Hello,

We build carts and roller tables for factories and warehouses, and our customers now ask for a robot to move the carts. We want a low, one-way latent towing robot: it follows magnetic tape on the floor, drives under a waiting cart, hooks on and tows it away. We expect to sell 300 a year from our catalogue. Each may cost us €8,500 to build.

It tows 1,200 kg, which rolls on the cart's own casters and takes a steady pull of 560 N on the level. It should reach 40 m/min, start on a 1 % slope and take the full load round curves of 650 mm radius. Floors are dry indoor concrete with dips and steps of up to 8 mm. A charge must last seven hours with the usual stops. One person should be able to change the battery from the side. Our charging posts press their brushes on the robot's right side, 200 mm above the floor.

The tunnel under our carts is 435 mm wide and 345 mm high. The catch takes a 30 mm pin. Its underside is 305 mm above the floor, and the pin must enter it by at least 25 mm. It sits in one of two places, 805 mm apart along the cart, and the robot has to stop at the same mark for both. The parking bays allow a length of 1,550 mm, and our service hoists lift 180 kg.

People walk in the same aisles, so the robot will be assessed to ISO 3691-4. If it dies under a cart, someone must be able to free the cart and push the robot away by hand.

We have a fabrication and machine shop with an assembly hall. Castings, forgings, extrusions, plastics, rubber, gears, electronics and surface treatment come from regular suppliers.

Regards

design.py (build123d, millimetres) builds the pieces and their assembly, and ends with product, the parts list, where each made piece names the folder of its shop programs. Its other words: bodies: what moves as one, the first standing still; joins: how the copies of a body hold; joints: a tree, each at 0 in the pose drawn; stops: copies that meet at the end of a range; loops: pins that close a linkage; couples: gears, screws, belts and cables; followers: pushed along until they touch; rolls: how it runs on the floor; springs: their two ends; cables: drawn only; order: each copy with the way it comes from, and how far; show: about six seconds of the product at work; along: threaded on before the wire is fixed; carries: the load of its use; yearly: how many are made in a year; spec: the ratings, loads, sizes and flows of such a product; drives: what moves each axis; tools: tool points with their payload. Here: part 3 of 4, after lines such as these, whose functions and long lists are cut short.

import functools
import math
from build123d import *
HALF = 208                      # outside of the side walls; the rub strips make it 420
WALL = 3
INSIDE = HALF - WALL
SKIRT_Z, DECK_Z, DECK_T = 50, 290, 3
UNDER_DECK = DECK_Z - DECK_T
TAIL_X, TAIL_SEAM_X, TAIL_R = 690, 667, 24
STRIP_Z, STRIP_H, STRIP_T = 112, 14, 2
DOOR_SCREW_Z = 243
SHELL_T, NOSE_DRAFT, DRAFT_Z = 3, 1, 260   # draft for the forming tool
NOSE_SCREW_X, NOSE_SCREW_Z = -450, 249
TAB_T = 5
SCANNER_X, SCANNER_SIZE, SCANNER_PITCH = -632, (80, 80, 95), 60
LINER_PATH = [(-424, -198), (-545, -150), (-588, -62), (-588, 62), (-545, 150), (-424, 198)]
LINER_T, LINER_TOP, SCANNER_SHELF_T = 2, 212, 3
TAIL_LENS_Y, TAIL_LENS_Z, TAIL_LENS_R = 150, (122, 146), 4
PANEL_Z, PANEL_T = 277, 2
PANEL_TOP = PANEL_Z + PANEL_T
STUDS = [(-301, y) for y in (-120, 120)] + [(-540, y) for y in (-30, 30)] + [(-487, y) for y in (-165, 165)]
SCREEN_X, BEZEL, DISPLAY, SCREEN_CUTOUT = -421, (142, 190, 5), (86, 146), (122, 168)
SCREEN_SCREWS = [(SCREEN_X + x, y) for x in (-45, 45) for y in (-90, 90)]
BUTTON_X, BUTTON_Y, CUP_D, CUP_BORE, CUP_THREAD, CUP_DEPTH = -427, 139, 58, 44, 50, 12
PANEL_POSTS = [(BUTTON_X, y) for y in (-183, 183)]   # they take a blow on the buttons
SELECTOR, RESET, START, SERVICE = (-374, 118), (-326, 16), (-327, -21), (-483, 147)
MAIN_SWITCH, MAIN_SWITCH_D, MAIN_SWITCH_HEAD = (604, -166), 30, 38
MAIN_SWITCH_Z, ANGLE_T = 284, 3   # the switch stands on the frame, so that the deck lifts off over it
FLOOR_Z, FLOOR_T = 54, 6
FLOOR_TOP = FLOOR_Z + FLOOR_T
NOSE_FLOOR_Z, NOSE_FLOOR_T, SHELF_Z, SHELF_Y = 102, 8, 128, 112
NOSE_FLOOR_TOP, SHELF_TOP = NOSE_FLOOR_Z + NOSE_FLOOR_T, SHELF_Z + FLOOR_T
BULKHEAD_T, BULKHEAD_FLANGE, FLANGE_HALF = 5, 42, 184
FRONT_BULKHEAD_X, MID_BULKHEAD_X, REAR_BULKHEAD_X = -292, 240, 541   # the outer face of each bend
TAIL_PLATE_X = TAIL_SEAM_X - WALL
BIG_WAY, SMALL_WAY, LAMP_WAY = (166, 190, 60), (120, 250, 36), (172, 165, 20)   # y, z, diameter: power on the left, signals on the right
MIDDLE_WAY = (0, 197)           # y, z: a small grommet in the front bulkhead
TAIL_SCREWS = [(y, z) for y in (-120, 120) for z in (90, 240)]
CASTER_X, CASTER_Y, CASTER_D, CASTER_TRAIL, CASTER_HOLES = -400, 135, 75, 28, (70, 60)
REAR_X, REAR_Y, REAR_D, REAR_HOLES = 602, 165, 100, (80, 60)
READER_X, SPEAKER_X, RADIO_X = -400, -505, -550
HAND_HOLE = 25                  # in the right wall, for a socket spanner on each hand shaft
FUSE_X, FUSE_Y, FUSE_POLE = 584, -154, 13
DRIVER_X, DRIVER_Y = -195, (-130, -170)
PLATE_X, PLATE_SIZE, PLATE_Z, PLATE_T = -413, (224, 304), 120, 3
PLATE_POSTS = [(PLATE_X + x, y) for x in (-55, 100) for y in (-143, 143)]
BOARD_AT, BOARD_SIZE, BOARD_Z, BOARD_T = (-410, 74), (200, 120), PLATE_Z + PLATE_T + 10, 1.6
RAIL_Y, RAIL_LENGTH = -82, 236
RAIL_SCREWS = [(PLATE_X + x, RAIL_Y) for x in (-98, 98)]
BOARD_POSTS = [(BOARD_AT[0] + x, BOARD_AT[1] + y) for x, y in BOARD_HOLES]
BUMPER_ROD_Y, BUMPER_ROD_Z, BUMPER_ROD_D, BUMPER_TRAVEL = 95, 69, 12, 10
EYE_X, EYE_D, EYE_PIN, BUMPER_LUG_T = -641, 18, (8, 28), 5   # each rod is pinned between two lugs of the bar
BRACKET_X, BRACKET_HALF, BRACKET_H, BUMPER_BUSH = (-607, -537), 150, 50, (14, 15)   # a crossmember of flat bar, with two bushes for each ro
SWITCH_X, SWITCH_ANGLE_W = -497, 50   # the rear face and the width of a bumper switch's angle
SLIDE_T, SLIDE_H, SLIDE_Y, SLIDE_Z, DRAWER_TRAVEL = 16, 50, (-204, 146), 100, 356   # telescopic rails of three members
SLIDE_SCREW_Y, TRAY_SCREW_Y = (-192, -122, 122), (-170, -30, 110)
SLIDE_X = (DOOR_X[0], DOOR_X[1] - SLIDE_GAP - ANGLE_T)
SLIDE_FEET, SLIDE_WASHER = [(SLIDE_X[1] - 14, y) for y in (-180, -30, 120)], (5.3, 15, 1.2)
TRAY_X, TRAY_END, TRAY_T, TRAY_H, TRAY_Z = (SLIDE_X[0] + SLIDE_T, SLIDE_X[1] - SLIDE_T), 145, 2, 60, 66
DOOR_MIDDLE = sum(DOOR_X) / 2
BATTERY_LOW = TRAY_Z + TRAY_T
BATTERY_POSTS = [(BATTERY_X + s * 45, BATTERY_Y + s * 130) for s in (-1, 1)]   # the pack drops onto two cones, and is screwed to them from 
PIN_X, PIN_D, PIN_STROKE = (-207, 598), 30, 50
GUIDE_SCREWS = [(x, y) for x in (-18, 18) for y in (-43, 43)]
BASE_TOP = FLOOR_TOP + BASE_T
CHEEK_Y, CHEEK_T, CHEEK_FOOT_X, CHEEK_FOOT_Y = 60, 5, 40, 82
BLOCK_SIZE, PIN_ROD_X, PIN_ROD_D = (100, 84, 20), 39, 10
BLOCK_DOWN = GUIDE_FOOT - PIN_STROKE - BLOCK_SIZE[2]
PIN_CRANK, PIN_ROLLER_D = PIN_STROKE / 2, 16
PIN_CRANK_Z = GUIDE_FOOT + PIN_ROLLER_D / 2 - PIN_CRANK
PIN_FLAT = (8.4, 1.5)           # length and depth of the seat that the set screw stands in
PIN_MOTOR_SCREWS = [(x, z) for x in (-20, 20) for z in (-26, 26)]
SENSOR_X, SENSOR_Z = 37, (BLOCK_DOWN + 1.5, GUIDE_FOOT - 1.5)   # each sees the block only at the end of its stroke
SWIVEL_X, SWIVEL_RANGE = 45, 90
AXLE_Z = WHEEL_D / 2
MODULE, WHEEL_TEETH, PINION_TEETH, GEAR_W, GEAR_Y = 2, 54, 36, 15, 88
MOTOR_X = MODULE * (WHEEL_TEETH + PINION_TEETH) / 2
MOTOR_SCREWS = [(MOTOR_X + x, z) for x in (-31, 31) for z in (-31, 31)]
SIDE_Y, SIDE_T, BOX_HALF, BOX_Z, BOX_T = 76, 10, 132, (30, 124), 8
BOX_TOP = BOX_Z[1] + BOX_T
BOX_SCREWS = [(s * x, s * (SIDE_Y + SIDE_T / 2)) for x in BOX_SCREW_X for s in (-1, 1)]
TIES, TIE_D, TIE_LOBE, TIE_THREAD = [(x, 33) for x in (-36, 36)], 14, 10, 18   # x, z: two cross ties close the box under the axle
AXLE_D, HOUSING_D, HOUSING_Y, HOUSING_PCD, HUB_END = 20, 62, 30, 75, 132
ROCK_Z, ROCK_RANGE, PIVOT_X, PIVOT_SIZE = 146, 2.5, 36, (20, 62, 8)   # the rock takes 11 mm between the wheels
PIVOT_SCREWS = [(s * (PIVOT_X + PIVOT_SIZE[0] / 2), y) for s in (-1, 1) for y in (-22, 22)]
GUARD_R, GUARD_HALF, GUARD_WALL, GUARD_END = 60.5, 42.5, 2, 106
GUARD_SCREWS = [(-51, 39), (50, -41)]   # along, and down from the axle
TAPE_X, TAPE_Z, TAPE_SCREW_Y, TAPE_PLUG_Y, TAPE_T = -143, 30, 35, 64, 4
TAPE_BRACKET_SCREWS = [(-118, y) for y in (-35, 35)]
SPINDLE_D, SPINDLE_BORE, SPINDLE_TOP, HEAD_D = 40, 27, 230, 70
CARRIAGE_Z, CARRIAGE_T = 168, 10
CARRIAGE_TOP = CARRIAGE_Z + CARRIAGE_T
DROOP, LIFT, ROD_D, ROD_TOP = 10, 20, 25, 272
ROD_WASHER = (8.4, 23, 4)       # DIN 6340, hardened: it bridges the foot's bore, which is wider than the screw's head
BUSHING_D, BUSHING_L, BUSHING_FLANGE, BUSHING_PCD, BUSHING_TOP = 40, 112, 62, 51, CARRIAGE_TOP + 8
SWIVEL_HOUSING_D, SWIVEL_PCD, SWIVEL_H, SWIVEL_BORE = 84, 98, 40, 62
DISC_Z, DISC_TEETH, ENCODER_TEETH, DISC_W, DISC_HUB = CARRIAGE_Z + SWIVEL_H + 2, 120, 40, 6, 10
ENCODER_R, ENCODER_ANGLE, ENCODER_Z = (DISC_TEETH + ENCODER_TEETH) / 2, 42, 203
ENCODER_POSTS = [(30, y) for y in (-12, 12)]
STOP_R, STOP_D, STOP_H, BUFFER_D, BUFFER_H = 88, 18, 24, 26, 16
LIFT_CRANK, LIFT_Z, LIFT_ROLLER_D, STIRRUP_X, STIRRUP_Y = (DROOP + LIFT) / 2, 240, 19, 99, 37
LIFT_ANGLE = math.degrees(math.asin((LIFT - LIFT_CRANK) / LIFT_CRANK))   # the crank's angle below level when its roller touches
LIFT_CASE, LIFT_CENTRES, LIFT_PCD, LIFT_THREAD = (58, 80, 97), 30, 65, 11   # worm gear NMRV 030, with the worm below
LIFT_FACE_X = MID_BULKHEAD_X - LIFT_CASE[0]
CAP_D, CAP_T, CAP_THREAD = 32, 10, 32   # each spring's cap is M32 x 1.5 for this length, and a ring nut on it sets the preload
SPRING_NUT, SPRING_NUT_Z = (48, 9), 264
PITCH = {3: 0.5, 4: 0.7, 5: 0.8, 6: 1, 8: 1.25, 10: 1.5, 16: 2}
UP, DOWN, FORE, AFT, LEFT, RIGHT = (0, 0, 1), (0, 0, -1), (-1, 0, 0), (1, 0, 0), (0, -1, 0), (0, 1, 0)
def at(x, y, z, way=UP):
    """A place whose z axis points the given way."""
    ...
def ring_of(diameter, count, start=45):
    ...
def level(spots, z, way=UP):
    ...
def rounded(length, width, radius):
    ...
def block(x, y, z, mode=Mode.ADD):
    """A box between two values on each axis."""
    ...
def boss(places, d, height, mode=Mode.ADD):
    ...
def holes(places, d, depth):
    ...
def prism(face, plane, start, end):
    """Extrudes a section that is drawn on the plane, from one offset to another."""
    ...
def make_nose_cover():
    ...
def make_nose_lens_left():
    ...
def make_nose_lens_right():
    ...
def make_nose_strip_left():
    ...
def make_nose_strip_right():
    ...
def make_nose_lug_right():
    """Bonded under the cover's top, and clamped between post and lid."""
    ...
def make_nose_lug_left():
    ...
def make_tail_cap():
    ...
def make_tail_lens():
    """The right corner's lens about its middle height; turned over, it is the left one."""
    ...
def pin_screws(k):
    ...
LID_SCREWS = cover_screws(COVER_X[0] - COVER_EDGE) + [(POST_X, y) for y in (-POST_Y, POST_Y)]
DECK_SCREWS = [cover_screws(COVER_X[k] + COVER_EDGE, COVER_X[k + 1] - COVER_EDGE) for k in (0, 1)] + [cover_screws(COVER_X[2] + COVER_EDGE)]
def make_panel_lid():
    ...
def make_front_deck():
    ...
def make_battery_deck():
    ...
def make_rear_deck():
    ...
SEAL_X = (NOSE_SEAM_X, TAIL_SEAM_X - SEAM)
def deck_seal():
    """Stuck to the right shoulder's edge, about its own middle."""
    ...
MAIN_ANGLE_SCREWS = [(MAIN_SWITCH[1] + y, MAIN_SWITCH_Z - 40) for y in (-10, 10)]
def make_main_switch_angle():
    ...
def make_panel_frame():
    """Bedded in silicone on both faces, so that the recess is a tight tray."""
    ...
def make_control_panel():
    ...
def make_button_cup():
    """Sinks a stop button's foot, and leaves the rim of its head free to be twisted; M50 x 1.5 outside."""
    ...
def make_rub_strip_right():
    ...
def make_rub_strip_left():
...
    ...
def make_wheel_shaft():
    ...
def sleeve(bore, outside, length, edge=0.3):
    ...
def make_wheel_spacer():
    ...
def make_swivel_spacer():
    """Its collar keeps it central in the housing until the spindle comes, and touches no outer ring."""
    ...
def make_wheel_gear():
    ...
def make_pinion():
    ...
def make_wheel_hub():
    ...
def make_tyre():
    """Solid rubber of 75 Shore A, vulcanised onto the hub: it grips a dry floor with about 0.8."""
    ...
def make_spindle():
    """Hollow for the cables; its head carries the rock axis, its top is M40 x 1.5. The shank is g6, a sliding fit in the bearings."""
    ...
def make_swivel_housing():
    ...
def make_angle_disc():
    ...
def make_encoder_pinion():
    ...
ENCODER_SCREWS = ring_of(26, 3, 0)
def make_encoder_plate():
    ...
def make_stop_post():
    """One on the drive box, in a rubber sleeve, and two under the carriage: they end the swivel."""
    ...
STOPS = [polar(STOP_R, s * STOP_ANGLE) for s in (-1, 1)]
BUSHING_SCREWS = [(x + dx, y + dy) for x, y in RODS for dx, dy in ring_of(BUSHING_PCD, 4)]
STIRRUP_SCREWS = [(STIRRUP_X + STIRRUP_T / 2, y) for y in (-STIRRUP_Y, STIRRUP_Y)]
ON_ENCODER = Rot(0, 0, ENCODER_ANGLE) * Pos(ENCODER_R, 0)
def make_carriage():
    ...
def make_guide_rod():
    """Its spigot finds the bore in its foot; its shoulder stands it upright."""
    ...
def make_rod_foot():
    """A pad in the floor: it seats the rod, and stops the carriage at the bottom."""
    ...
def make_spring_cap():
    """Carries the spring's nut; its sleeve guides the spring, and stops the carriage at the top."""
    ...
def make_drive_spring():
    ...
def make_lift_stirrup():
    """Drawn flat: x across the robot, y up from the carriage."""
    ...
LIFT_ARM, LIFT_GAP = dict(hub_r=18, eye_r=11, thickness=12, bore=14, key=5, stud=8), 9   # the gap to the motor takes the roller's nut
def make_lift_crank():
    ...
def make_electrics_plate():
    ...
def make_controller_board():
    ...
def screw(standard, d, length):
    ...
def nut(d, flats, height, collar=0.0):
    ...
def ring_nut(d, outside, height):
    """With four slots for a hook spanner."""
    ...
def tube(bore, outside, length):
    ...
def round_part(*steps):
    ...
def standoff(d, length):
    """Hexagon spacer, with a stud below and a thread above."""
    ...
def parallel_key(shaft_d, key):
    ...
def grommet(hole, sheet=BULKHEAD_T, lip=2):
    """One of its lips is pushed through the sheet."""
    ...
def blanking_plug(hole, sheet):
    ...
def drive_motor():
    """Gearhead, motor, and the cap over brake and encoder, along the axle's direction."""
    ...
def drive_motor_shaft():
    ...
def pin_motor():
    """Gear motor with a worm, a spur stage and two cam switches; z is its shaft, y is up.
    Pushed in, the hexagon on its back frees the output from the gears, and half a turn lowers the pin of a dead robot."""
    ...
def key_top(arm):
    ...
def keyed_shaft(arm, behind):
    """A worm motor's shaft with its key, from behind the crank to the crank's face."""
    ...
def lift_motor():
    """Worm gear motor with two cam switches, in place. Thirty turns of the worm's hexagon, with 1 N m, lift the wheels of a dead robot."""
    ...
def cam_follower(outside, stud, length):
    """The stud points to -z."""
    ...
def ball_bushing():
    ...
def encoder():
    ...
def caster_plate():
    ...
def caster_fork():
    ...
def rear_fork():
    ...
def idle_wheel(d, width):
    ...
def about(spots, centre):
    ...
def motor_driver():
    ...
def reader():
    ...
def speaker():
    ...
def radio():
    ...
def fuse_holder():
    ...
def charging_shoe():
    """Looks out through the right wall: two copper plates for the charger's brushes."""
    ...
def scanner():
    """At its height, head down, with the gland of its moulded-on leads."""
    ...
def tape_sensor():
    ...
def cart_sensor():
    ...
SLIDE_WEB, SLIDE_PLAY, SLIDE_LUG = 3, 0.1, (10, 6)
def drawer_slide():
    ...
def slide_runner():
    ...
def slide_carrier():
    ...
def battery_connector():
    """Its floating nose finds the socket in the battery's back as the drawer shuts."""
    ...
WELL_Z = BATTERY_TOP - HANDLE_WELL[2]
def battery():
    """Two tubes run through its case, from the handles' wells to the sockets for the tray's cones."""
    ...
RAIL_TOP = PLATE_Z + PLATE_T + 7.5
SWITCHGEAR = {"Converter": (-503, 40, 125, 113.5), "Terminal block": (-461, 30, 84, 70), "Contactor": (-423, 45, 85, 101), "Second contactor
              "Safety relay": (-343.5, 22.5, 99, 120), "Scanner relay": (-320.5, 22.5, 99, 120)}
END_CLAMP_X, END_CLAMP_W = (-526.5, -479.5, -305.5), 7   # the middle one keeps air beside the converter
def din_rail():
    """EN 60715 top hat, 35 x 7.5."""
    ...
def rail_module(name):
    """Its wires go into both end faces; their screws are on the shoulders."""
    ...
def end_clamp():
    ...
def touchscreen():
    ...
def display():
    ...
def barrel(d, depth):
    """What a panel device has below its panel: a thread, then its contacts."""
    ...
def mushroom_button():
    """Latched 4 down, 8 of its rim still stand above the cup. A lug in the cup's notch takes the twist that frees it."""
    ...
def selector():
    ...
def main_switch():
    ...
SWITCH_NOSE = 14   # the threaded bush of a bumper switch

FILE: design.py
def bumper_switch():
    """z runs aft from the rear face of its angle."""
    with BuildPart() as switch:
        block((-11, 11), (-13, 13), (0, 30))
        boss([at(0, 0, 0, DOWN)], 12, SWITCH_NOSE)
        holes([at(0, 0, -SWITCH_NOSE, DOWN)], 7.1, BUMPER_TRAVEL + 22)
    return switch.part


def tail_lamp():
    with BuildPart() as lamp:
        add(prism(rounded(26, 14, 3), Plane.XY, 0, 8))
    return lamp.part


# ======== Where everything stands
UNIT = Pos(SWIVEL_X, 0, 0)
SIDES = [UNIT * Rot(0, 0, 180), UNIT]   # left, right
AXLES = [side * at(0, 0, AXLE_Z, RIGHT) for side in SIDES]
MOTORS = [axle * Pos(MOTOR_X, 0, 0) for axle in AXLES]
PINIONS = [motor * Rot(0, 0, 180 / PINION_TEETH) for motor in MOTORS]
ENCODER = UNIT * ON_ENCODER
ENCODER_PINION = ENCODER * Pos(0, 0, DISC_Z) * Rot(0, 0, 180 / ENCODER_TEETH)
LIFT_CRANK_AT = at(LIFT_FACE_X - LIFT_GAP, 0, LIFT_Z, FORE) * Rot(0, 0, LIFT_ANGLE)
PIN_UNITS = [Pos(x, 0, 0) for x in PIN_X]
PIN_LIFTS = (PIN_STROKE, 0)
PIN_TURNS = (90, 270)
BLOCKS = [unit * Pos(0, 0, BLOCK_DOWN + lift) for unit, lift in zip(PIN_UNITS, PIN_LIFTS)]
CRANKS = [unit * at(0, CRANK_Y, PIN_CRANK_Z, LEFT) * Rot(0, 0, turn) for unit, turn in zip(PIN_UNITS, PIN_TURNS)]
PIN_MOTORS = [unit * at(0, CHEEK_Y + CHEEK_T, PIN_CRANK_Z, LEFT) for unit in PIN_UNITS]
SENSOR_TIP_Y = BLOCK_SIZE[1] / 2 + 2
SENSORS = [unit * at(-SENSOR_X, -SENSOR_TIP_Y, z, LEFT) for unit in PIN_UNITS for z in SENSOR_Z]
SENSOR_L = 42
CASTERS = [Pos(CASTER_X, y, 0) for y in (-CASTER_Y, CASTER_Y)]
REARS = [Pos(REAR_X, y, 0) for y in (-REAR_Y, REAR_Y)]
BUMPER_AXES = [at(0, y, BUMPER_ROD_Z, AFT) for y in (-BUMPER_ROD_Y, BUMPER_ROD_Y)]
CUPS = [(BUTTON_X, y) for y in (-BUTTON_Y, BUTTON_Y)]
CUP_FLOOR = PANEL_TOP - CUP_DEPTH
WAYS = [(x, s * way[0], way[1]) for x, way in ((FRONT_BULKHEAD_X, BIG_WAY), (MID_BULKHEAD_X, SMALL_WAY), (REAR_BULKHEAD_X - BULKHEAD_T, SMALL_WAY)) for s in (-1, 1)] + [(FRONT_BULKHEAD_X, *MIDDLE_WAY)]

SLIDES = [Pos(SLIDE_X[0], 0, SLIDE_Z), Pos(SLIDE_X[1], 0, SLIDE_Z) * Rot(0, 180, 0)]
EYES = [(EYE_X, y) for y in (-BUMPER_ROD_Y, BUMPER_ROD_Y)]
WHEEL_WASHER, WEDGE_WASHER = 4, 2.5
LAMP_Z = sum(TAIL_LENS_Z) / 2


def along(places, *distances):
    return [place * Pos(0, 0, distance) for place in places for distance in distances]


def on(frames, places):
    return [frame * place for frame in frames for place in places]


def on_key(arm):
    """Where a set screw 8 long stands when it bears on the crank's key."""
    return at(-key_top(arm) - 8, 0, arm["thickness"] / 2, FORE)


CAP, SUNK, BUTTON, GRUB = "ISO4762", "ISO10642", "ISO7380", "ISO4026"
SCREWS = {
    "Caster bolt": (CAP, 6, 10, level(CASTER_BOLTS, NOSE_FLOOR_Z - 4, DOWN) + level(REAR_BOLTS, SHELF_Z - 4, DOWN)),
    "Rod foot screw": (CAP, 8, 20, level(ROD_SPOTS, FLOOR_Z - ROD_WASHER[2], DOWN)),
    "Spring cap screw": (SUNK, 8, 25, level(ROD_SPOTS, ROD_TOP + CAP_T)),
    "Bushing screw": (CAP, 5, 12, on([UNIT], level(BUSHING_SCREWS, BUSHING_TOP - 5.1))),
    "Swivel screw": (CAP, 6, 16, on([UNIT], level(ring_of(SWIVEL_PCD, 6, 15), CARRIAGE_TOP + 8))),
    "Stirrup screw": (SUNK, 8, 25, on([UNIT], level(STIRRUP_SCREWS, CARRIAGE_Z, DOWN))),
    "Stop screw": (CAP, 8, 20, on([UNIT], level(STOPS, CARRIAGE_TOP))),
    "Buffer screw": (SUNK, 8, 20, [UNIT * at(-STOP_R, 0, BOX_Z[1], DOWN)]),
    "Encoder screw": (BUTTON, 3, 8, on([ENCODER], level(ENCODER_SCREWS, ENCODER_Z + 3))),
    "Encoder plate screw": (CAP, 4, 8, on([ENCODER], level(ENCODER_POSTS, ENCODER_Z + 3))),
    "Encoder set screw": (GRUB, 3, 6, [ENCODER_PINION * at(8.99, 0, DISC_W + 4, AFT)]),
    "Lift motor screw": (CAP, 6, 14, [at(MID_BULKHEAD_X + BULKHEAD_T, y, z, AFT) for y, z in LIFT_SCREWS]),
    "Lift set screw": (GRUB, 4, 8, [LIFT_CRANK_AT * on_key(LIFT_ARM)]),
    "Housing screw": (CAP, 5, 16, on(AXLES, level(ring_of(HOUSING_PCD, 4), SIDE_Y - 8, DOWN))),
    "Motor screw": (CAP, 6, 20, on(AXLES, level(MOTOR_SCREWS, SIDE_OUT))),
    "Pinion screw": (CAP, 6, 16, along(MOTORS, GEAR_Y + GEAR_W + 4.8)),
    "Wheel screw": (CAP, 8, 20, along(AXLES, HUB_END + WHEEL_WASHER + WEDGE_WASHER)),
    "Guard screw": (CAP, 4, 20, on(AXLES, level(GUARD_SCREWS, GUARD_END - 6))),
    "Tie screw": (SUNK, 6, 25, on(SIDES, [at(x, SIDE_OUT, z, RIGHT) for x, z in TIES])),
    "Drive top screw": (CAP, 5, 16, on([UNIT], level(BOX_SCREWS, BOX_TOP))),
    "Pivot block screw": (CAP, 6, 16, on([UNIT], level(PIVOT_SCREWS, BOX_TOP + PIVOT_SIZE[2]))),
    "Tape bracket screw": (CAP, 5, 12, on([UNIT], level(TAPE_BRACKET_SCREWS, BOX_TOP + TAPE_T))),
    "Tape sensor screw": (CAP, 4, 35, on([UNIT], [at(TAPE_X - 24, y, TAPE_Z + 15, FORE) for y in (-TAPE_SCREW_Y, TAPE_SCREW_Y)])),
    "Pin unit screw": (CAP, 6, 14, level(UNIT_SCREWS, FLOOR_Z, DOWN)),
    "Cheek screw": (CAP, 6, 12, on(PIN_UNITS, level(CHEEK_FEET, BASE_TOP + CHEEK_T))),
    "Guide screw": (SUNK, 5, 16, on(PIN_UNITS, level(GUIDE_SCREWS, UNDER_DECK))),
    "Pin motor screw": (SUNK, 5, 12, on(PIN_MOTORS, level(PIN_MOTOR_SCREWS, CHEEK_T))),
    "Crank set screw": (GRUB, 4, 8, on(CRANKS, [on_key(PIN_ARM)])),
    "Pin set screw": (GRUB, 8, 20, on(BLOCKS, [at(0, PIN_FLAT[1] - PIN_D / 2 - 20, BLOCK_SIZE[2] / 2, LEFT)])),
    "Guide deck screw": (SUNK, 4, 10, level(pin_screws(0) + pin_screws(1), DECK_Z)),
    "Deck screw": (SUNK, 4, 8, level(LID_SCREWS[:2] + sum(DECK_SCREWS, []), DECK_Z)),
    "Lid screw": (SUNK, 4, 20, level(POSTS, DECK_Z)),
    "Post screw": (CAP, 5, 20, level(POSTS + PANEL_POSTS, NOSE_FLOOR_Z, DOWN)),
    "Scanner screw": (CAP, 5, 10, level(SCANNER_SCREWS, LINER_TOP + SCANNER_SHELF_T)),
    "Nose screw": (BUTTON, 5, 10, [at(NOSE_SCREW_X, s * (HALF + 0.35), NOSE_SCREW_Z, (0, s, 0)) for s in (-1, 1)]),
    "Tail screw": (SUNK, 4, 8, [at(TAIL_X, y, z, AFT) for y, z in TAIL_SCREWS]),
    "Bumper screw": (SUNK, 8, 20, level(BUMPER_SCREWS, NOSE_FLOOR_TOP)),
    "Switch angle screw": (CAP, 5, 10, level(ANGLE_SCREWS, NOSE_FLOOR_Z - ANGLE_T, DOWN)),
    "Main switch screw": (CAP, 4, 8, [at(TAIL_SEAM_X, y, z, AFT) for y, z in MAIN_ANGLE_SCREWS]),
    "Underside screw": (CAP, 4, 8, level(READER_SCREWS + SPEAKER_SCREWS, NOSE_FLOOR_Z - 3, DOWN)),
    "Case screw": (CAP, 4, 8, level(RADIO_SCREWS, NOSE_FLOOR_TOP + 3) + level(DRIVER_SCREWS + DOCK_SCREWS, FLOOR_TOP + 3) + level(FUSE_SCREWS, SHELF_TOP + 3)),
    "Plate screw": (CAP, 4, 8, level(PLATE_POSTS, PLATE_Z + PLATE_T)),
    "Rail screw": (BUTTON, 4, 10, level(RAIL_SCREWS, PLATE_Z + PLATE_T + 1)),
    "Board screw": (BUTTON, 3, 6, level(BOARD_POSTS, BOARD_Z + BOARD_T)),
    "Screen screw": (BUTTON, 3, 6, level(SCREEN_SCREWS, PANEL_Z, DOWN)),
    "Cart sensor screw": (CAP, 4, 12, [at(FRONT_BULKHEAD_X, y, z, FORE) for y, z in CART_SENSOR_SCREWS]),
    "Charger screw": (SUNK, 4, 10, [at(x, HALF, z, RIGHT) for x, z in CHARGER_SCREWS]),
    "Slide screw": (CAP, 5, 8, on(SLIDES[:1], [at(-BULKHEAD_T, y, 0, FORE) for y in SLIDE_SCREW_Y])),
    "Rear slide screw": (BUTTON, 5, 6, on(SLIDES[1:], [at(-ANGLE_T, y, 0, FORE) for y in SLIDE_SCREW_Y])),
    "Slide angle screw": (CAP, 5, 12, level(SLIDE_FEET, FLOOR_Z - SLIDE_WASHER[2], DOWN)),
    "Tray screw": (BUTTON, 5, 6, on(SLIDES, [at(SLIDE_T + TRAY_T, y, 0, AFT) for y in TRAY_SCREW_Y])),
    "Battery screw": (CAP, 6, 100, level(BATTERY_POSTS, WELL_Z)),
    "Drawer lock screw": (BUTTON, 5, 10, [at(DOOR_MIDDLE, -HALF, DOOR_SCREW_Z, LEFT)]),
}


def screws(name):
    return copies(screw(*SCREWS[name][:3]), SCREWS[name][3])


def copies(piece, places):
    return [place * piece for place in places]


if __name__ == "__main__":
    here = Location()
    assembly = Compound(children=[
        here * make_floor_plate(),  # Floor plate-1
        here * make_front_bulkhead(),  # Front bulkhead-1
        here * make_middle_bulkhead(),  # Middle bulkhead-1
        here * make_rear_bulkhead(),  # Rear bulkhead-1
        here * make_tail_plate(),  # Tail plate-1
        here * make_nose_floor(),  # Nose floor-1
        here * make_side_wall_left(),  # Side wall left-1
        here * make_side_wall_right(),  # Side wall right-1
        here * make_nose_lip(),  # Nose lip-1
        *copies(make_wheel_shelf(), [Pos(REAR_X, s * REAR_Y, SHELF_Z + FLOOR_T / 2) * Rot(90 - 90 * s, 0, 0) for s in (-1, 1)]),  # Wheel shelf
        *copies(make_nose_tab(), [at(NOSE_SCREW_X, s * INSIDE, NOSE_SCREW_Z, (0, -s, 0)) for s in (-1, 1)]),  # Nose tab
        at(DOOR_MIDDLE, -INSIDE + TAB_T, DOOR_SCREW_Z, LEFT) * make_door_tab(),  # Door tab-1
        *copies(deck_seal(), [Pos(sum(SEAL_X) / 2, 0, 0) * Rot(0, 0, turn) for turn in (180, 0)]),  # Deck seal
        here * make_rub_strip_left(),  # Rub strip left-1
        Pos(0, 2 * HALF + STRIP_T, 0) * make_rub_strip_right(),  # Rub strip right-1
        here * make_door_strip(),  # Door strip-1
        here * make_rear_strip(),  # Rear strip-1
        *copies(blanking_plug(HAND_HOLE, WALL), [at(x, HALF, z, LEFT) for x, z in HAND_WAYS]),  # Wall plug
        here * make_nose_cover(),  # Nose cover-1
        here * make_nose_lens_left(),  # Nose lens left-1
        here * make_nose_lens_right(),  # Nose lens right-1
        here * make_nose_strip_left(),  # LED strip left-1
        here * make_nose_strip_right(),  # LED strip right-1
        here * make_nose_lug_left(),  # Nose lug left-1
        here * make_nose_lug_right(),  # Nose lug right-1
        here * make_slot_floor(),  # Slot floor-1
        here * make_slot_wall(),  # Slot wall-1
        here * make_scanner_shelf(),  # Scanner shelf-1
        *copies(make_lid_post(), level(POSTS + PANEL_POSTS, NOSE_FLOOR_TOP + LINER_T)),  # Lid post
        here * make_tail_cap(),  # Tail cap-1
        *copies(make_tail_lens(), [Pos(0, 0, LAMP_Z) * Rot(turn, 0, 0) for turn in (180, 0)]),  # Tail lens
        *copies(tail_lamp(), [at(TAIL_SEAM_X, s * LAMP_WAY[0], LAMP_Z, AFT) for s in (-1, 1)]),  # Tail lamp
        *copies(standoff(4, TAIL_X - SHELL_T - TAIL_SEAM_X), [at(TAIL_SEAM_X, y, z, AFT) for y, z in TAIL_SCREWS]),  # Tail spacer
        here * make_panel_lid(),  # Panel lid-1
        here * make_front_deck(),  # Front deck-1
        here * make_battery_deck(),  # Battery deck-1
        here * make_rear_deck(),  # Rear deck-1
        here * make_panel_frame(),  # Panel frame-1
        here * make_control_panel(),  # Control panel-1
        *copies(round_part((0, 0), (3, 0), (3, 16, 0.3), (0, 16)), level(STUDS, DECK_Z, DOWN)),  # Panel stud
        *copies(nut(3, 5.5, 2.4), level(STUDS, PANEL_Z, DOWN)),  # Panel nut
        at(SCREEN_X, 0, PANEL_TOP) * touchscreen(),  # Touchscreen-1
        at(SCREEN_X, 0, PANEL_TOP) * display(),  # Display-1
        at(*CUPS[0], PANEL_TOP) * make_button_cup(),  # Stop cup-1
        at(*CUPS[1], PANEL_TOP) * make_button_cup(),  # Right stop cup-1
        *copies(nut(CUP_THREAD, 58, 7), level(CUPS, PANEL_Z, DOWN)),  # Cup nut
        at(*CUPS[0], CUP_FLOOR) * mushroom_button(),  # Stop button-1
        at(*CUPS[1], CUP_FLOOR) * mushroom_button(),  # Right stop button-1
        at(*SELECTOR, PANEL_TOP) * selector(),  # Selector-1
        at(*START, PANEL_TOP) * round_part(*barrel(22, 26), (26, 0), (26, 5, 1), (20, 5), (20, 4), (0, 4)),  # Start button-1
        *copies(nut(22, 27, 5), level(CUPS, CUP_FLOOR - 3, DOWN) + level([SELECTOR, START], PANEL_Z, DOWN)),  # Button nut
        at(*RESET, PANEL_TOP) * round_part(*barrel(12, 22), (15, 0), (15, 2, 0.8), (9, 2), (9, 5, 0.8), (0, 5)),  # Reset button-1
        at(*RESET, PANEL_Z, DOWN) * nut(12, 18, 6),  # Reset nut-1
        at(*SERVICE, PANEL_TOP) * round_part(*barrel(12, 22), (14, 0), (14, 4, 1), (0, 4)),  # Service socket-1
        at(*SERVICE, PANEL_Z, DOWN) * nut(12, 18, 6),  # Socket nut-1
        here * make_main_switch_angle(),  # Main switch angle-1
        at(*MAIN_SWITCH, MAIN_SWITCH_Z) * main_switch(),  # Main switch-1
        at(*MAIN_SWITCH, MAIN_SWITCH_Z - ANGLE_T, DOWN) * nut(MAIN_SWITCH_D, 36, 6),  # Main switch nut-1

        here * make_bumper(),  # Bumper-1
        here * make_bumper_bar(),  # Bumper bar-1
        *copies(make_bumper_lug(), [Pos(*eye, BUMPER_ROD_Z + z) for eye in EYES for z in (-LUG_GAP / 2 - BUMPER_LUG_T, LUG_GAP / 2)]),  # Bumper lug
        *copies(make_bumper_rod(), BUMPER_AXES),  # Bumper rod
        *copies(round_part((0, 0), (EYE_PIN[0], 0, 0.8), (*EYE_PIN, 0.8), (0, EYE_PIN[1])), level(EYES, BUMPER_ROD_Z - EYE_PIN[1] / 2)),  # Bumper pin
        *copies(make_bumper_spring(), along(BUMPER_AXES, EYE_END)),  # Bumper spring
        here * make_bumper_bracket(),  # Bumper bracket-1
        *copies(sleeve(BUMPER_ROD_D + 0.02, BUMPER_BUSH[0] + BUSH_FIT, BUMPER_BUSH[1], 0.2), along(BUMPER_AXES, BRACKET_X[0], BRACKET_X[1] - BUMPER_BUSH[1])),  # Bumper bush
        *copies(tube(8.4, 16, 1.6), along(BUMPER_AXES, BRACKET_X[1])),  # Bumper washer
        *copies(nut(8, 13, 6.8, 2.4), along(BUMPER_AXES, BRACKET_X[1] + 1.6)),  # Bumper nut
        *copies(make_bumper_switch_angle(), [Pos(0, y, 0) for x, y in EYES]),  # Bumper switch angle
        *copies(bumper_switch(), along(BUMPER_AXES, SWITCH_X)),  # Bumper switch
        *copies(round_part((0, 0), (7, 0, 1), (7, 30), (0, 30)), along(BUMPER_AXES, ROD_END)),  # Switch plunger
        *copies(nut(12, 18, 6), along(BUMPER_AXES, SWITCH_X - ANGLE_T - 6)),  # Switch nut

        *copies(caster_plate(), CASTERS),  # Caster plate
        *copies(caster_fork(), CASTERS),  # Caster fork
        *copies(idle_wheel(CASTER_D, 32), on(CASTERS, [at(CASTER_TRAIL, 0, CASTER_D / 2, RIGHT)])),  # Caster wheel
        *copies(rear_fork(), REARS),  # Rear fork
        *copies(idle_wheel(REAR_D, 36), on(REARS, [at(0, 0, REAR_D / 2, RIGHT)])),  # Rear wheel

        *copies(make_rod_foot(), level(ROD_SPOTS, 0)),  # Rod foot
        *copies(tube(*ROD_WASHER), level(ROD_SPOTS, FLOOR_Z, DOWN)),  # Rod washer
        *copies(make_guide_rod(), level(ROD_SPOTS, 0)),  # Guide rod
        *copies(make_spring_cap(), level(ROD_SPOTS, 0)),  # Spring cap
        *copies(ring_nut(CAP_D, *SPRING_NUT), level(ROD_SPOTS, SPRING_NUT_Z)),  # Spring nut
        *copies(make_drive_spring(), level(ROD_SPOTS, BUSHING_TOP)),  # Drive spring
        *copies(ball_bushing(), level(ROD_SPOTS, 0)),  # Ball bushing
        UNIT * make_carriage(),  # Carriage-1
        UNIT * at(STIRRUP_X, 0, CARRIAGE_TOP, AFT) * make_lift_stirrup(),  # Lift stirrup-1
        here * lift_motor(),  # Lift motor-1
        LIFT_CRANK_AT * keyed_shaft(LIFT_ARM, LIFT_GAP + 20),  # Lift motor shaft-1
        LIFT_CRANK_AT * make_lift_crank(),  # Lift crank-1
        LIFT_CRANK_AT * at(LIFT_CRANK, 0, LIFT_ARM["thickness"]) * cam_follower(LIFT_ROLLER_D, LIFT_ARM["stud"], 20),  # Lift roller-1
        LIFT_CRANK_AT * at(LIFT_CRANK, 0, 0, DOWN) * Rot(0, 0, 30) * nut(8, 13, 6.8),  # Lift roller nut-1
        UNIT * make_swivel_housing(),  # Swivel housing-1
        *copies(tube(49.6, *SWIVEL_BEARING[1:]), along([UNIT], CARRIAGE_Z, CARRIAGE_Z + SWIVEL_H - SWIVEL_BEARING[2])),  # Swivel bearing outer
        *copies(tube(SPINDLE_D, 49, SWIVEL_BEARING[2]), along([UNIT], CARRIAGE_Z, CARRIAGE_Z + SWIVEL_H - SWIVEL_BEARING[2])),  # Swivel bearing inner
        UNIT * Pos(0, 0, CARRIAGE_Z + SWIVEL_BEARING[2]) * make_swivel_spacer(),  # Swivel spacer-1
        UNIT * make_spindle(),  # Spindle-1
        UNIT * parallel_key(SPINDLE_D, SPINDLE_KEY),  # Spindle key-1
        UNIT * Pos(0, 0, DISC_Z) * make_angle_disc(),  # Angle disc-1
        UNIT * Pos(0, 0, DISC_Z + DISC_HUB) * nut(SPINDLE_D, 52, 9),  # Spindle nut-1
        UNIT * Pos(0, 0, SPINDLE_TOP + 1) * round_part((23.5, -8), (SPINDLE_BORE, -8, 0.5), (SPINDLE_BORE, 0), (34, 0), (34, 2, 0.5), (23.5, 2, 1)),  # Cable bush-1
        *copies(make_stop_post(), on([UNIT], [*level(STOPS, CARRIAGE_Z, DOWN), at(-STOP_R, 0, BOX_TOP)])),  # Stop post
        UNIT * at(-STOP_R, 0, BOX_TOP + STOP_H - BUFFER_H) * tube(STOP_D + 0.05, BUFFER_D, BUFFER_H),  # Buffer-1
        *copies(standoff(4, ENCODER_Z - CARRIAGE_TOP), on([ENCODER], level(ENCODER_POSTS, CARRIAGE_TOP))),  # Encoder post
        ENCODER * Pos(0, 0, ENCODER_Z) * make_encoder_plate(),  # Encoder plate-1
        ENCODER * Pos(0, 0, ENCODER_Z) * encoder(),  # Encoder-1
        ENCODER * Pos(0, 0, ENCODER_Z) * round_part((0, -8), (5.98, -8), (5.98, 21, 0.4), (0, 21)),  # Encoder shaft-1
        ENCODER_PINION * make_encoder_pinion(),  # Encoder pinion-1

        UNIT * make_drive_top(),  # Drive top-1
        *copies(make_drive_side(), SIDES),  # Drive side
        *copies(make_cross_tie(), [UNIT * at(x, 0, z, RIGHT) for x, z in TIES]),  # Cross tie
        *copies(make_pivot_block(), on(SIDES, [at(PIVOT_X, 0, ROCK_Z, AFT)])),  # Pivot block
        *copies(round_part((12, -1.9), (22, -1.9), (22, 0), (16 + BUSH_FIT, 0), (16 + BUSH_FIT, PIVOT_SIZE[0], 0.4), (12, PIVOT_SIZE[0])), on(SIDES, [at(PIVOT_X, 0, ROCK_Z, AFT)])),  # Pivot bush
        *copies(round_part((0, -16), (10, -16, 1), (10, 0), (11.96, 0), (11.96, 25), (18, 25), (18, 34, 1), (6.5, 34), (6.5, 29), (0, 29)), on(SIDES, [at(HEAD_FLAT, 0, ROCK_Z, AFT)])),  # Pivot screw
        *copies(drive_motor(), MOTORS),  # Drive motor
        *copies(drive_motor_shaft(), PINIONS),  # Drive motor shaft
        *copies(make_pinion(), along(PINIONS, GEAR_Y)),  # Pinion
        *copies(tube(6.6, 24, 3), along(MOTORS, GEAR_Y + GEAR_W)),  # Pinion washer
        *copies(tube(6.5, 10.8, 1.8), along(MOTORS, GEAR_Y + GEAR_W + 3)),  # Lock washer
        *copies(make_gear_guard(), AXLES),  # Gear guard
        *copies(make_wheel_housing(), AXLES),  # Wheel housing
        *copies(tube(29.2, *WHEEL_BEARING[1:]), along(AXLES, HOUSING_Y, SIDE_OUT - WHEEL_BEARING[2])),  # Wheel bearing outer
        *copies(tube(AXLE_D, 28.6, WHEEL_BEARING[2]), along(AXLES, HOUSING_Y, SIDE_OUT - WHEEL_BEARING[2])),  # Wheel bearing inner
        *copies(make_wheel_shaft(), AXLES),  # Wheel shaft
        *copies(make_wheel_spacer(), along(AXLES, HOUSING_Y + WHEEL_BEARING[2])),  # Wheel spacer
        *copies(tube(AXLE_D + 0.1, 28, GEAR_Y - SIDE_OUT), along(AXLES, SIDE_OUT)),  # Support ring
        *copies(parallel_key(AXLE_D, WHEEL_KEY), AXLES),  # Wheel key
        *copies(make_wheel_gear(), along(AXLES, GEAR_Y)),  # Wheel gear
        *copies(make_wheel_hub(), AXLES),  # Wheel hub
        *copies(make_tyre(), AXLES),  # Tyre
        *copies(tube(9, 32, WHEEL_WASHER), along(AXLES, HUB_END)),  # Wheel washer
        *copies(tube(8.7, 13.5, WEDGE_WASHER), along(AXLES, HUB_END + WHEEL_WASHER)),  # Wheel lock washer
        UNIT * make_tape_bracket(),  # Tape bracket-1
        UNIT * tape_sensor(),  # Tape sensor-1
        *copies(nut(4, 7, 3.2, 1.8), on([UNIT], [at(TAPE_X + TAPE_T, y, TAPE_Z + 15, AFT) for y in (-TAPE_SCREW_Y, TAPE_SCREW_Y)])),  # Tape sensor nut

        *copies(make_pin_base(), PIN_UNITS),  # Pin base
        *copies(make_pin_cheek(), on(PIN_UNITS, [Rot(0, 0, 180), here])),  # Pin cheek
        *copies(make_pin_rod(), on(PIN_UNITS, level(PIN_RODS, 0))),  # Pin rod
        *copies(make_pin_spring(), on(PIN_UNITS[:1], level(PIN_RODS, BASE_TOP))),  # Pin spring
        *copies(make_pin_spring_down(), on(PIN_UNITS[1:], level(PIN_RODS, BASE_TOP))),  # Rear pin spring
        *copies(make_pin_block(), BLOCKS),  # Pin block
        *copies(make_tow_pin(), [unit * Pos(0, 0, lift) for unit, lift in zip(PIN_UNITS, PIN_LIFTS)]),  # Tow pin
        *copies(make_pin_guide(), PIN_UNITS),  # Pin guide
        *copies(sleeve(PIN_D + 0.06, PIN_BUSHING[0] + BUSH_FIT, PIN_BUSHING[1], 0.5), along(PIN_UNITS, *PIN_BUSHING_Z)),  # Pin bushing
        *copies(round_part((PIN_D + 1, 0), (WIPER[0] + 0.3, 0), (WIPER[0] + 0.3, WIPER[1]), (PIN_D - 0.6, WIPER[1]), (PIN_D - 0.6, WIPER[1] - 2.5)), along(PIN_UNITS, DECK_Z - WIPER[1])),  # Pin wiper
        *copies(pin_motor(), PIN_MOTORS),  # Pin motor
        *copies(keyed_shaft(PIN_ARM, CHEEK_Y + CHEEK_T - CRANK_Y + 15), CRANKS),  # Pin motor shaft
        *copies(make_pin_crank(), CRANKS),  # Pin crank
        *copies(cam_follower(PIN_ROLLER_D, PIN_ARM["stud"], 16), on(CRANKS, [at(PIN_CRANK, 0, PIN_ARM["thickness"])])),  # Pin roller
        *copies(nut(6, 10, 5.2), on(CRANKS, [at(PIN_CRANK, 0, 0, DOWN)])),  # Pin roller nut

        *copies(round_part((0, 0), (12, 0, 0.5), (12, SENSOR_L - 6), (8, SENSOR_L - 6), (8, SENSOR_L), (0, SENSOR_L)), SENSORS),  # Pin sensor
        *copies(nut(12, 18, 6), along(SENSORS, CHEEK_Y - SENSOR_TIP_Y - 6, CHEEK_Y + CHEEK_T - SENSOR_TIP_Y)),  # Sensor nut

        *copies(drawer_slide(), SLIDES),  # Drawer slide
        *copies(slide_runner(), SLIDES),  # Slide runner
        *copies(slide_carrier(), SLIDES),  # Slide carrier
        here * make_slide_angle(),  # Slide angle-1
        *copies(tube(*SLIDE_WASHER), level(SLIDE_FEET, FLOOR_Z, DOWN)),  # Slide washer
        here * make_battery_tray(),  # Battery tray-1
        *copies(make_battery_post(), level(BATTERY_POSTS, BATTERY_LOW)),  # Battery post
        here * make_battery_door(),  # Battery door-1
        here * make_finger_pocket(),  # Finger pocket-1
        here * battery(),  # Battery-1
        here * battery_connector(),  # Battery connector-1
        here * charging_shoe(),  # Charging shoe-1
        at(FUSE_X, FUSE_Y, SHELF_TOP) * fuse_holder(),  # Fuse holder-1
        *copies(motor_driver(), [at(DRIVER_X, y, FLOOR_TOP) for y in DRIVER_Y]),  # Motor driver
        Pos(SCANNER_X, 0, 0) * scanner(),  # Scanner-1
        at(READER_X, 0, NOSE_FLOOR_Z, DOWN) * reader(),  # Tag reader-1
        at(SPEAKER_X, 0, NOSE_FLOOR_Z, DOWN) * speaker(),  # Speaker-1
        at(RADIO_X, 0, NOSE_FLOOR_TOP) * radio(),  # Radio-1
        here * cart_sensor(),  # Cart sensor-1
        *copies(standoff(4, PLATE_Z - NOSE_FLOOR_TOP), level(PLATE_POSTS, NOSE_FLOOR_TOP)),  # Plate post
        here * make_electrics_plate(),  # Electrics plate-1
        *copies(standoff(3, BOARD_Z - PLATE_Z - PLATE_T), level(BOARD_POSTS, PLATE_Z + PLATE_T)),  # Board post
        at(*BOARD_AT, BOARD_Z) * make_controller_board(),  # Controller board-1
        at(PLATE_X, RAIL_Y, RAIL_TOP) * din_rail(),  # Switchgear rail-1
        *copies(nut(4, 7, 3.2, 1.8), level(RAIL_SCREWS, PLATE_Z, DOWN)),  # Rail nut
        *copies(end_clamp(), [at(x, RAIL_Y, RAIL_TOP) for x in END_CLAMP_X]),  # End clamp
        at(SWITCHGEAR["Terminal block"][0], RAIL_Y, RAIL_TOP) * rail_module("Terminal block"),  # Terminal block-1
        *copies(rail_module("Contactor"), [at(SWITCHGEAR[name][0], RAIL_Y, RAIL_TOP) for name in ("Contactor", "Second contactor")]),  # Contactor
        at(SWITCHGEAR["Safety relay"][0], RAIL_Y, RAIL_TOP) * rail_module("Safety relay"),  # Safety relay-1
        at(SWITCHGEAR["Scanner relay"][0], RAIL_Y, RAIL_TOP) * rail_module("Scanner relay"),  # Scanner relay-1
        at(SWITCHGEAR["Converter"][0], RAIL_Y, RAIL_TOP) * rail_module("Converter"),  # Converter-1
        *copies(grommet(BIG_WAY[2]), [at(*way, AFT) for way in WAYS[:2]]),  # Large grommet
        *copies(grommet(SMALL_WAY[2]), [at(*way, AFT) for way in WAYS[2:]]),  # Small grommet
        *copies(grommet(FLOOR_WAY_D, NOSE_FLOOR_T, lip=1), level(FLOOR_WAYS, NOSE_FLOOR_Z)),  # Floor grommet
        *copies(grommet(LAMP_WAY[2], WALL, lip=1), [at(TAIL_PLATE_X, s * LAMP_WAY[0], LAMP_WAY[1], AFT) for s in (-1, 1)]),  # Tail grommet
        at(LINER_PATH[2][0] - LINER_T / 2, 0, SCANNER_CABLE_Z, AFT) * grommet(FLOOR_WAY_D, LINER_T, lip=1),  # Liner grommet-1
        *copies(grommet(FLOOR_WAY_D, PLATE_T, lip=1), level(FLOOR_WAYS, PLATE_Z)),  # Plate grommet

        *screws("Caster bolt"),  # Caster bolt
        *screws("Rod foot screw"),  # Rod foot screw
        *screws("Spring cap screw"),  # Spring cap screw
        *screws("Bushing screw"),  # Bushing screw
        *screws("Swivel screw"),  # Swivel screw
        *screws("Stirrup screw"),  # Stirrup screw
        *screws("Stop screw"),  # Stop screw
        *screws("Buffer screw"),  # Buffer screw
        *screws("Encoder screw"),  # Encoder screw
        *screws("Encoder plate screw"),  # Encoder plate screw
        *screws("Encoder set screw"),  # Encoder set screw
        *screws("Lift motor screw"),  # Lift motor screw
        *screws("Lift set screw"),  # Lift set screw
        *screws("Housing screw"),  # Housing screw
        *screws("Motor screw"),  # Motor screw
        *screws("Pinion screw"),  # Pinion screw
        *screws("Wheel screw"),  # Wheel screw
        *screws("Guard screw"),  # Guard screw
        *screws("Tie screw"),  # Tie screw
        *screws("Drive top screw"),  # Drive top screw
        *screws("Pivot block screw"),  # Pivot block screw
        *screws("Tape bracket screw"),  # Tape bracket screw
        *screws("Tape sensor screw"),  # Tape sensor screw
        *screws("Pin unit screw"),  # Pin unit screw
        *screws("Cheek screw"),  # Cheek screw
        *screws("Guide screw"),  # Guide screw
        *screws("Pin motor screw"),  # Pin motor screw
        *screws("Crank set screw"),  # Crank set screw
        *screws("Pin set screw"),  # Pin set screw
        *screws("Guide deck screw"),  # Guide deck screw
        *screws("Deck screw"),  # Deck screw
        *screws("Lid screw"),  # Lid screw
        *screws("Post screw"),  # Post screw
        *screws("Scanner screw"),  # Scanner screw
        *screws("Nose screw"),  # Nose screw
        *screws("Tail screw"),  # Tail screw
        *screws("Bumper screw"),  # Bumper screw
        *screws("Switch angle screw"),  # Switch angle screw
        *screws("Main switch screw"),  # Main switch screw
        *screws("Underside screw"),  # Underside screw
        *screws("Case screw"),  # Case screw
        *screws("Plate screw"),  # Plate screw
        *screws("Rail screw"),  # Rail screw
        *screws("Board screw"),  # Board screw
        *screws("Screen screw"),  # Screen screw
        *screws("Cart sensor screw"),  # Cart sensor screw
        *screws("Charger screw"),  # Charger screw
        *screws("Slide screw"),  # Slide screw
        *screws("Rear slide screw"),  # Rear slide screw
        *screws("Slide angle screw"),  # Slide angle screw
        *screws("Tray screw"),  # Tray screw
        *screws("Battery screw"),  # Battery screw
        *screws("Drawer lock screw"),  # Drawer lock screw
    ])


# ======== The product
def some(name, first=1, last=None):
    return [f"{name}-{k}" for k in range(first, (last or first) + 1)]


def share(name, k, each=1):
    """The copies of side or unit k (0 or 1)."""
    return some(name, k * each + 1, (k + 1) * each)


def every(name):
    return some(name, 1, len(SCREWS[name][3]))


def thread(male, d, pitch, start, end):
    return {"male": male, "d": d, "pitch": pitch, "from": list(start), "to": list(end)}


def axial(male, d, pitch, z0, z1):
    return [thread(male, d, pitch, (0, 0, z0), (0, 0, z1))]


def inner_threads(d, spots, z0, z1):
    return [thread(False, d, PITCH[d], (x, y, z0), (x, y, z1)) for x, y in spots]


def spacer_threads(d, length):
    return axial(True, d, PITCH[d], 0, -d - 1) + axial(False, d, PITCH[d], length, length - 7)


def bought(name, finish, grams=None, threads=None, **more):
    return {"bought": name, "finish": finish, **({"grams": grams} if grams else {}), **({"threads": threads} if threads else {}), **more}


STEEL, C45, SHAFTING = "mild steel S235", "steel C45", "hardened shaft steel"
ALUMINIUM, SHEET_ALUMINIUM = "aluminium 6061-T6", "aluminium 5052-H32"
WHITE, BLACK, ZINC, OXIDE, GREEN = "#eeeeea paint", "black paint", "zinc steel", "blackened steel", "#22f07c plastic"
MADE = [
    (STEEL, WHITE, "Floor plate, Front bulkhead, Middle bulkhead, Rear bulkhead, Tail plate, Nose floor, Side wall left, Side wall right, Nose lip, Wheel shelf, Nose tab, Door tab, Rod foot"),
    (STEEL, WHITE, "Panel lid, Battery tray, Battery post, Battery door, Finger pocket"),
    (SHEET_ALUMINIUM, WHITE, "Front deck, Battery deck, Rear deck"),
    (STEEL, BLACK, "Slot floor, Slot wall, Scanner shelf"),
    (STEEL, "#34383b paint", "Control panel"),
    (STEEL, ZINC, "Bumper bar, Bumper lug, Bumper bracket, Bumper switch angle, Main switch angle, Slide angle, Lid post, Carriage, Encoder plate, Drive top, Drive side, Cross tie, Pivot block, Pin base, Pin cheek, Electrics plate"),
    (C45, ZINC, "Bumper rod"),
    (SHEET_ALUMINIUM, "aluminium", "Tape bracket"),
    (STEEL, OXIDE, "Pin block, Spring cap, Wheel spacer, Swivel spacer"),
    (C45, OXIDE, "Pin guide, Pin rod, Pin crank, Stop post, Lift stirrup, Lift crank, Swivel housing, Spindle, Angle disc, Encoder pinion, Pinion, Wheel gear, Wheel housing, Wheel shaft, Wheel hub"),
    (SHAFTING, "chrome", "Tow pin, Guide rod"),
    ("spring steel", "blackened steel", "Bumper spring, Drive spring, Pin spring, Rear pin spring"),
    ("ABS", "#eeeeea plastic", "Nose cover, Tail cap, Nose lug left, Nose lug right"),
    ("ABS", "#26292b plastic", "Panel frame"),
    ("PA12", "black plastic", "Gear guard"),
    ("resin", GREEN, "Nose lens left, Nose lens right, Tail lens"),
    ("rubber EPDM", "black rubber", "Rub strip left, Rub strip right, Door strip, Rear strip"),
    ("rubber NR", "#3a3c3e rubber", "Tyre"),
    ("foam", "#2c2e31 rubber", "Bumper"),
    ("FR4", "green plastic", "Controller board"),
]
DRIVE_MOTOR = "brushless gear motor 48 V 400 W 3000 rpm, planetary gearhead 20:1, with spring-applied brake of 0.5 N m and encoder"
PIN_MOTOR = "self-locking worm gear motor 24 V 60 W, 15 rpm, 15 N m, with two cam limit switches and a declutching hand shaft"
LIFT_MOTOR = "self-locking worm gear motor size 030, 60:1 behind a planetary stage of 5:1, 24 V 60 W, 10 rpm, 25 N m, 1800 N radial load, with two cam limit switches and hand shaft"
ANGLE_SENSOR = "absolute multiturn encoder 24 V 1 W, CANopen, 36 mm"
CASTER, REAR_CASTER = "swivel castor 75 x 32, polyurethane, 150 kg", "fixed castor 100 x 36, polyurethane, 200 kg"
LIMIT_SWITCH = "plunger limit switch 24 V 3 A, 2 NC, positive opening, opens at 2 mm of its 12 mm stroke"
TELESCOPIC_RAIL = "full-extension telescopic rail 50 x 16 x 350, 356 travel, 60 kg a pair, with end stops"
STOP_BUTTON = "emergency stop button 22 mm, twist release, 2 NC, 24 V 3 A"
SCREEN = "touch panel 7 inch 24 V 7 W, RS-485"
BUTTON_THREAD = axial(True, 22, 1.5, 0, -14)
PIECES = {
    **{name: {"folder": name.lower().replace(" ", "_"), "material": material, "finish": finish} for material, finish, names in MADE for name in names.split(", ")},
    **{name: {"folder": "button_cup", "material": ALUMINIUM, "finish": finish, "threads": axial(True, CUP_THREAD, 1.5, -4, -CUP_DEPTH - 3)} for name, finish in (("Stop cup", "aluminium"), ("Right stop cup", "#c79a2a anodised aluminium"))},
    **{name: {"bought": f"{standard} M{d}x{length}"} for name, (standard, d, length, places) in SCREWS.items()},
    "LED strip left": bought("flexible LED strip 24 V 2 W, green, adhesive back", GREEN, 6),
    "LED strip right": bought("flexible LED strip 24 V 2 W, green, adhesive back", GREEN, 6),
    "Tail lamp": bought("LED module 24 V 1 W, green, adhesive back", GREEN, 6),
    "Tail spacer": bought("hexagon spacer M4 x 20, male-female", ZINC, threads=spacer_threads(4, TAIL_X - SHELL_T - TAIL_SEAM_X)),
    "Encoder post": bought("hexagon spacer M4 x 25, male-female", ZINC, threads=spacer_threads(4, ENCODER_Z - CARRIAGE_TOP)),
    "Plate post": bought("hexagon spacer M4 x 10, male-female", ZINC, threads=spacer_threads(4, PLATE_Z - NOSE_FLOOR_TOP)),
    "Board post": bought("hexagon spacer M3 x 10, male-female", "brass", threads=spacer_threads(3, BOARD_Z - PLATE_Z - PLATE_T)),
    "Panel stud": bought("STUD M3x16", WHITE),
    "Panel nut": {"bought": "ISO4032 M3"},
    "Touchscreen": bought(SCREEN, "#4b4a44 plastic", 520, inner_threads(3, about(SCREEN_SCREWS, (SCREEN_X, 0)), 0, BEZEL[2] - 0.4)),
    "Display": bought(SCREEN, "#a9b8f5 plastic", 60),
    "Cup nut": bought("lock nut M50 x 1.5, polyamide", "black plastic", 9, axial(False, CUP_THREAD, 1.5, 0, 7)),
    "Stop button": bought(STOP_BUTTON, "#6e0d17 plastic", 45, BUTTON_THREAD),
    "Right stop button": bought(STOP_BUTTON + ", bright red", "#a8381a plastic", 45, BUTTON_THREAD),
    "Start button": bought("flush push button 22 mm, 1 NO, 24 V 3 A", "black plastic", 18, BUTTON_THREAD),
    "Selector": bought("selector switch 22 mm, 24 V 3 A, three positions, the second closing 1 NO, the third held against a spring and working 3 NO and 1 NC", "black plastic", 45, BUTTON_THREAD),
    "Button nut": bought("lock nut M22 x 1.5, polyamide", "black plastic", 2, axial(False, 22, 1.5, 0, 5)),
    "Reset button": bought("push button 12 mm, stainless, 24 V 2 A", "stainless steel", 10, axial(True, 12, 1, 0, -14)),
    "Reset nut": {"bought": "ISO4035 M12x1"},
    "Service socket": bought("panel socket M12 for USB, 5 V 0.5 A, with screw cap", "nickel", 14, axial(True, 12, 1, 0, -14)),
    "Socket nut": {"bought": "ISO4035 M12x1"},
    "Wall plug": bought(f"rubber blanking grommet {HAND_HOLE} x {WALL}", "#e4e4e0 rubber", material="rubber EPDM"),
    "Main switch": bought("main switch, flush, 2 poles, 60 V DC 40 A", "#8f8a7c paint", 90, axial(True, MAIN_SWITCH_D, 1.5, 0, -14)),
    "Main switch nut": bought("lock nut M30 x 1.5, polyamide", "black plastic", 4, axial(False, MAIN_SWITCH_D, 1.5, 0, 6)),
    "Deck seal": bought("self-adhesive sealing profile, sponge EPDM, cut to length", "#e4e4e0 rubber", material="rubber EPDM"),
    "Bumper pin": {"bought": f"ISO2338 {EYE_PIN[0]}x{EYE_PIN[1]}"},
    "Bumper bush": bought("wrapped plain bush ISO 3547, 12 x 14 x 15, bronze, PTFE lined", "bronze", material="phosphor bronze"),
    "Bumper washer": {"bought": "ISO7089 M8"},
    "Bumper nut": {"bought": "ISO7040 M8"},
    "Bumper switch": bought(LIMIT_SWITCH, "black plastic", 40, axial(True, 12, 1, 0, -SWITCH_NOSE)),
    "Switch plunger": bought(LIMIT_SWITCH, "stainless steel", 8),
    "Switch nut": {"bought": "ISO4035 M12x1"},
    "Caster plate": bought(CASTER, ZINC, 330),
    "Caster fork": bought(CASTER, ZINC, 280),
    "Caster wheel": bought(CASTER, "#b8431f rubber", 260),
    "Rear fork": bought(REAR_CASTER, ZINC, 420),
    "Rear wheel": bought(REAR_CASTER, "#b8431f rubber", 560),
    "Ball bushing": bought("flanged linear ball bushing LMF25LUU", "steel", 540),
    "Rod washer": bought("hardened thick washer DIN 6340, 8.4 x 23 x 4", ZINC),
    "Spring nut": bought("slotted lock nut M32 x 1.5, self-locking", ZINC, 62, axial(False, CAP_D, 1.5, 0, SPRING_NUT[1])),
    "Lift motor": bought(LIFT_MOTOR, "dark grey paint", 2200, [thread(False, 6, 1, (MID_BULKHEAD_X, y, z), (MID_BULKHEAD_X - LIFT_THREAD, y, z)) for y, z in LIFT_SCREWS]),
    "Lift motor shaft": bought(LIFT_MOTOR, "steel", 45),
    "Lift roller": bought("cam follower CF8, 19 x 11", "steel", 29, axial(True, 8, 1.25, -10, -20)),
    "Lift roller nut": {"bought": "ISO4032 M8"},
    "Swivel bearing outer": bought("ball bearing 6008-2RS, 40 x 68 x 15", "steel", 125),
    "Swivel bearing inner": bought("ball bearing 6008-2RS, 40 x 68 x 15", "steel", 68),
    "Spindle key": bought("parallel key DIN 6885 A 5 x 5 x 11", "steel"),
    "Spindle nut": bought("lock nut M40 x 1.5, self-locking", OXIDE, 80, axial(False, SPINDLE_D, 1.5, 0, 9)),
    "Buffer": bought("rubber sleeve 18 x 26 x 16", "black rubber", material="rubber NR"),
    "Cable bush": bought("snap bush 27 x 23.5, polyamide", "black plastic", 2),
    "Encoder": bought(ANGLE_SENSOR, "black plastic", 90, inner_threads(3, ENCODER_SCREWS, 0, -6)),
    "Encoder shaft": bought(ANGLE_SENSOR, "stainless steel", 7),
    "Pivot bush": bought("flanged bronze bush 12 x 16 x 22", "bronze", material="sintered bronze"),
    "Pivot screw": bought("shoulder screw ISO 7379 12 x 25, M10", OXIDE, 46, axial(True, 10, 1.5, 0, -16)),
    "Drive motor": bought(DRIVE_MOTOR, "black paint", 3700, inner_threads(6, about(MOTOR_SCREWS, (MOTOR_X, 0)), SIDE_Y, SIDE_Y - 14)),
    "Drive motor shaft": bought(DRIVE_MOTOR, "steel", 110, axial(False, 6, 1, GEAR_Y + GEAR_W - 0.5, GEAR_Y + GEAR_W - 16.5)),
    "Pinion washer": bought("shaft end washer 6.6 x 24 x 3", ZINC),
    "Lock washer": bought("wedge lock washer pair DIN 25201, 6.5 x 10.8 x 1.8", ZINC),
    "Wheel bearing outer": {"bought": "BEARING 6204"},
    "Wheel bearing inner": {"bought": "BEARING 6204"},
    "Support ring": bought("support washer DIN 988 20 x 28 x 2", "steel"),
    "Wheel key": bought("parallel key DIN 6885 A 6 x 6 x 32", "steel"),
    "Wheel washer": bought("shaft end washer 9 x 32 x 4", ZINC),
    "Wheel lock washer": bought("wedge lock washer pair DIN 25201, 8.7 x 13.5 x 2.5", ZINC),
    "Tape sensor": bought("magnetic guide sensor 24 V 1 W, 160 mm, CANopen", "black paint", 250),
    "Tape sensor nut": {"bought": "ISO10511 M4"},
    "Pin bushing": bought("wrapped plain bush ISO 3547, 30 x 34 x 20, bronze, PTFE lined", "bronze", material="phosphor bronze"),
    "Pin wiper": bought("wiper ring 30 x 38 x 5", "black rubber", material="rubber NBR"),
    "Pin motor": bought(PIN_MOTOR, "dark grey paint", 1200, inner_threads(5, PIN_MOTOR_SCREWS, 0, -11)),
    "Pin motor shaft": bought(PIN_MOTOR, "steel", 32),
    "Pin roller": bought("cam follower CF6, 16 x 11", "steel", 19, axial(True, 6, 1, -8, -16)),
    "Pin roller nut": {"bought": "ISO4032 M6"},
    "Pin sensor": bought("inductive sensor M12, 24 V 0.3 W, PNP, 4 mm", "nickel", 22, axial(True, 12, 1, 0.5, SENSOR_L - 6)),
    "Sensor nut": {"bought": "ISO4035 M12x1"},
    "Battery": bought("LiFePO4 battery 48 V 40 Ah, 60 A, with protection board, thermistor, a gauge that reports on CAN, and a drawer socket whose charge port is dead until the charger is sensed", "#2f4f78 paint", 19000),
    "Battery connector": bought("floating blind-mate drawer connector, 4 poles of 60 V 50 A and 4 signal poles, on a foot", "black plastic", 150),
    "Slide washer": bought("large washer ISO 7093, 5.3 x 15 x 1.2", ZINC),
    "Drawer slide": bought(TELESCOPIC_RAIL, ZINC, 290, [thread(False, 5, 0.8, (0, y, 0), (SLIDE_WEB, y, 0)) for y in SLIDE_SCREW_Y]),
    "Slide runner": bought(TELESCOPIC_RAIL, ZINC, 240),
    "Slide carrier": bought(TELESCOPIC_RAIL, ZINC, 200, [thread(False, 5, 0.8, (SLIDE_T, y, 0), (SLIDE_T - SLIDE_WEB, y, 0)) for y in TRAY_SCREW_Y]),
    "Charging shoe": bought("charging contact plate, 2 poles, 60 V 35 A", "black plastic", 260, [thread(False, 4, 0.7, (x, INSIDE, z), (x, INSIDE - 8, z)) for x, z in CHARGER_SCREWS]),
    "Fuse holder": bought("fuse holder with fuse 30 A, 58 V DC, and return terminal", "black plastic", 70),
    "Motor driver": bought("brushless servo driver 48 V 15 A, 30 A peak, CANopen, with inrush limiter, braking chopper and resistor, encoder output, quick-stop input, two-channel safe torque off, and a brake output on its own 24 V inlet", "black paint", 360),
    "Scanner": bought("safety laser scanner 24 V 6 W, 80 x 80 x 95, warning field, 3 m protective field, field sets chosen by two encoder inputs and paired inputs, two OSSD outputs", "black plastic", 800, inner_threads(5, about(SCANNER_SCREWS, (SCANNER_X, 0)), LINER_TOP, LINER_TOP - 9)),
    "Tag reader": bought("RFID reader 24 V 2 W, CANopen", "#d9b21e plastic", 170),
    "Speaker": bought("voice alarm 24 V 5 W", "black plastic", 120),
    "Radio": bought("Wi-Fi serial client 24 V 2 W, with antenna", "black plastic", 110),
    "Cart sensor": bought("retro-reflective light sensor 24 V 0.7 W, PNP", "#2456a8 plastic", 45, [thread(False, 4, 0.7, (FRONT_BULKHEAD_X + BULKHEAD_T, y, z), (FRONT_BULKHEAD_X + BULKHEAD_T + 9, y, z)) for y, z in CART_SENSOR_SCREWS]),
    "Switchgear rail": bought("top hat rail EN 60715, 35 x 7.5", ZINC, 80),
    "Rail nut": {"bought": "ISO10511 M4"},
    "End clamp": bought("end clamp for top hat rail 35, 7 wide", "grey plastic", 12),
    "Terminal block": bought("distribution block 2 poles 60 V 60 A, with 10 A branch fuse, rail clip", "grey plastic", 110),
    "Contactor": bought("DC contactor 60 V 40 A, 3 poles and a mirror contact, coil 24 V 3 W with suppressor, 45 x 85 x 101, rail clip", "light grey plastic", 480),
    "Safety relay": bought("two-channel safety relay 24 V 2 W, manual reset, feedback loop, 22.5 x 99 x 120, rail clip", "#e3c01c plastic", 190),
    "Scanner relay": bought("two-channel safety relay for OSSD inputs, 24 V 4 W, 2 instant and 2 off-delayed contacts of 6 A, automatic restart, 22.5 x 99 x 120, rail clip", "#e3c01c plastic", 235),
    "Converter": bought("DC/DC converter 48 V to 24 V 10 A, 40 x 125 x 113.5, rail clip", "aluminium", 760),
    **{f"{name} grommet": bought(f"rubber grommet {hole} x {sheet}", "black rubber", material="rubber EPDM") for name, hole, sheet in (
        ("Large", BIG_WAY[2], BULKHEAD_T), ("Small", SMALL_WAY[2], BULKHEAD_T), ("Tail", LAMP_WAY[2], WALL), ("Floor", FLOOR_WAY_D, NOSE_FLOOR_T), ("Liner", FLOOR_WAY_D, LINER_T), ("Plate", FLOOR_WAY_D, PLATE_T))},
}
PIECES["Guide deck screw"]["finish"] = PIECES["Lid screw"]["finish"] = PIECES["Nose screw"]["finish"] = OXIDE
PIECES["Deck screw"]["finish"] = PIECES["Tail screw"]["finish"] = PIECES["Charger screw"]["finish"] = WHITE
PIECES["Spindle"]["threads"] = axial(True, SPINDLE_D, 1.5, SPINDLE_TOP + 1, DISC_Z + DISC_HUB - 1)
PIECES["Spring cap"]["threads"] = axial(True, CAP_D, 1.5, ROD_TOP + CAP_T, ROD_TOP + CAP_T - CAP_THREAD)

HANDS, ENDS = ("left", "right"), ("front", "rear")
BOTH = (0, 1)


def parts(k, *names):
    return [copy for name in names for copy in (share(name, k) if isinstance(name, str) else share(name[0], k, name[1]))]
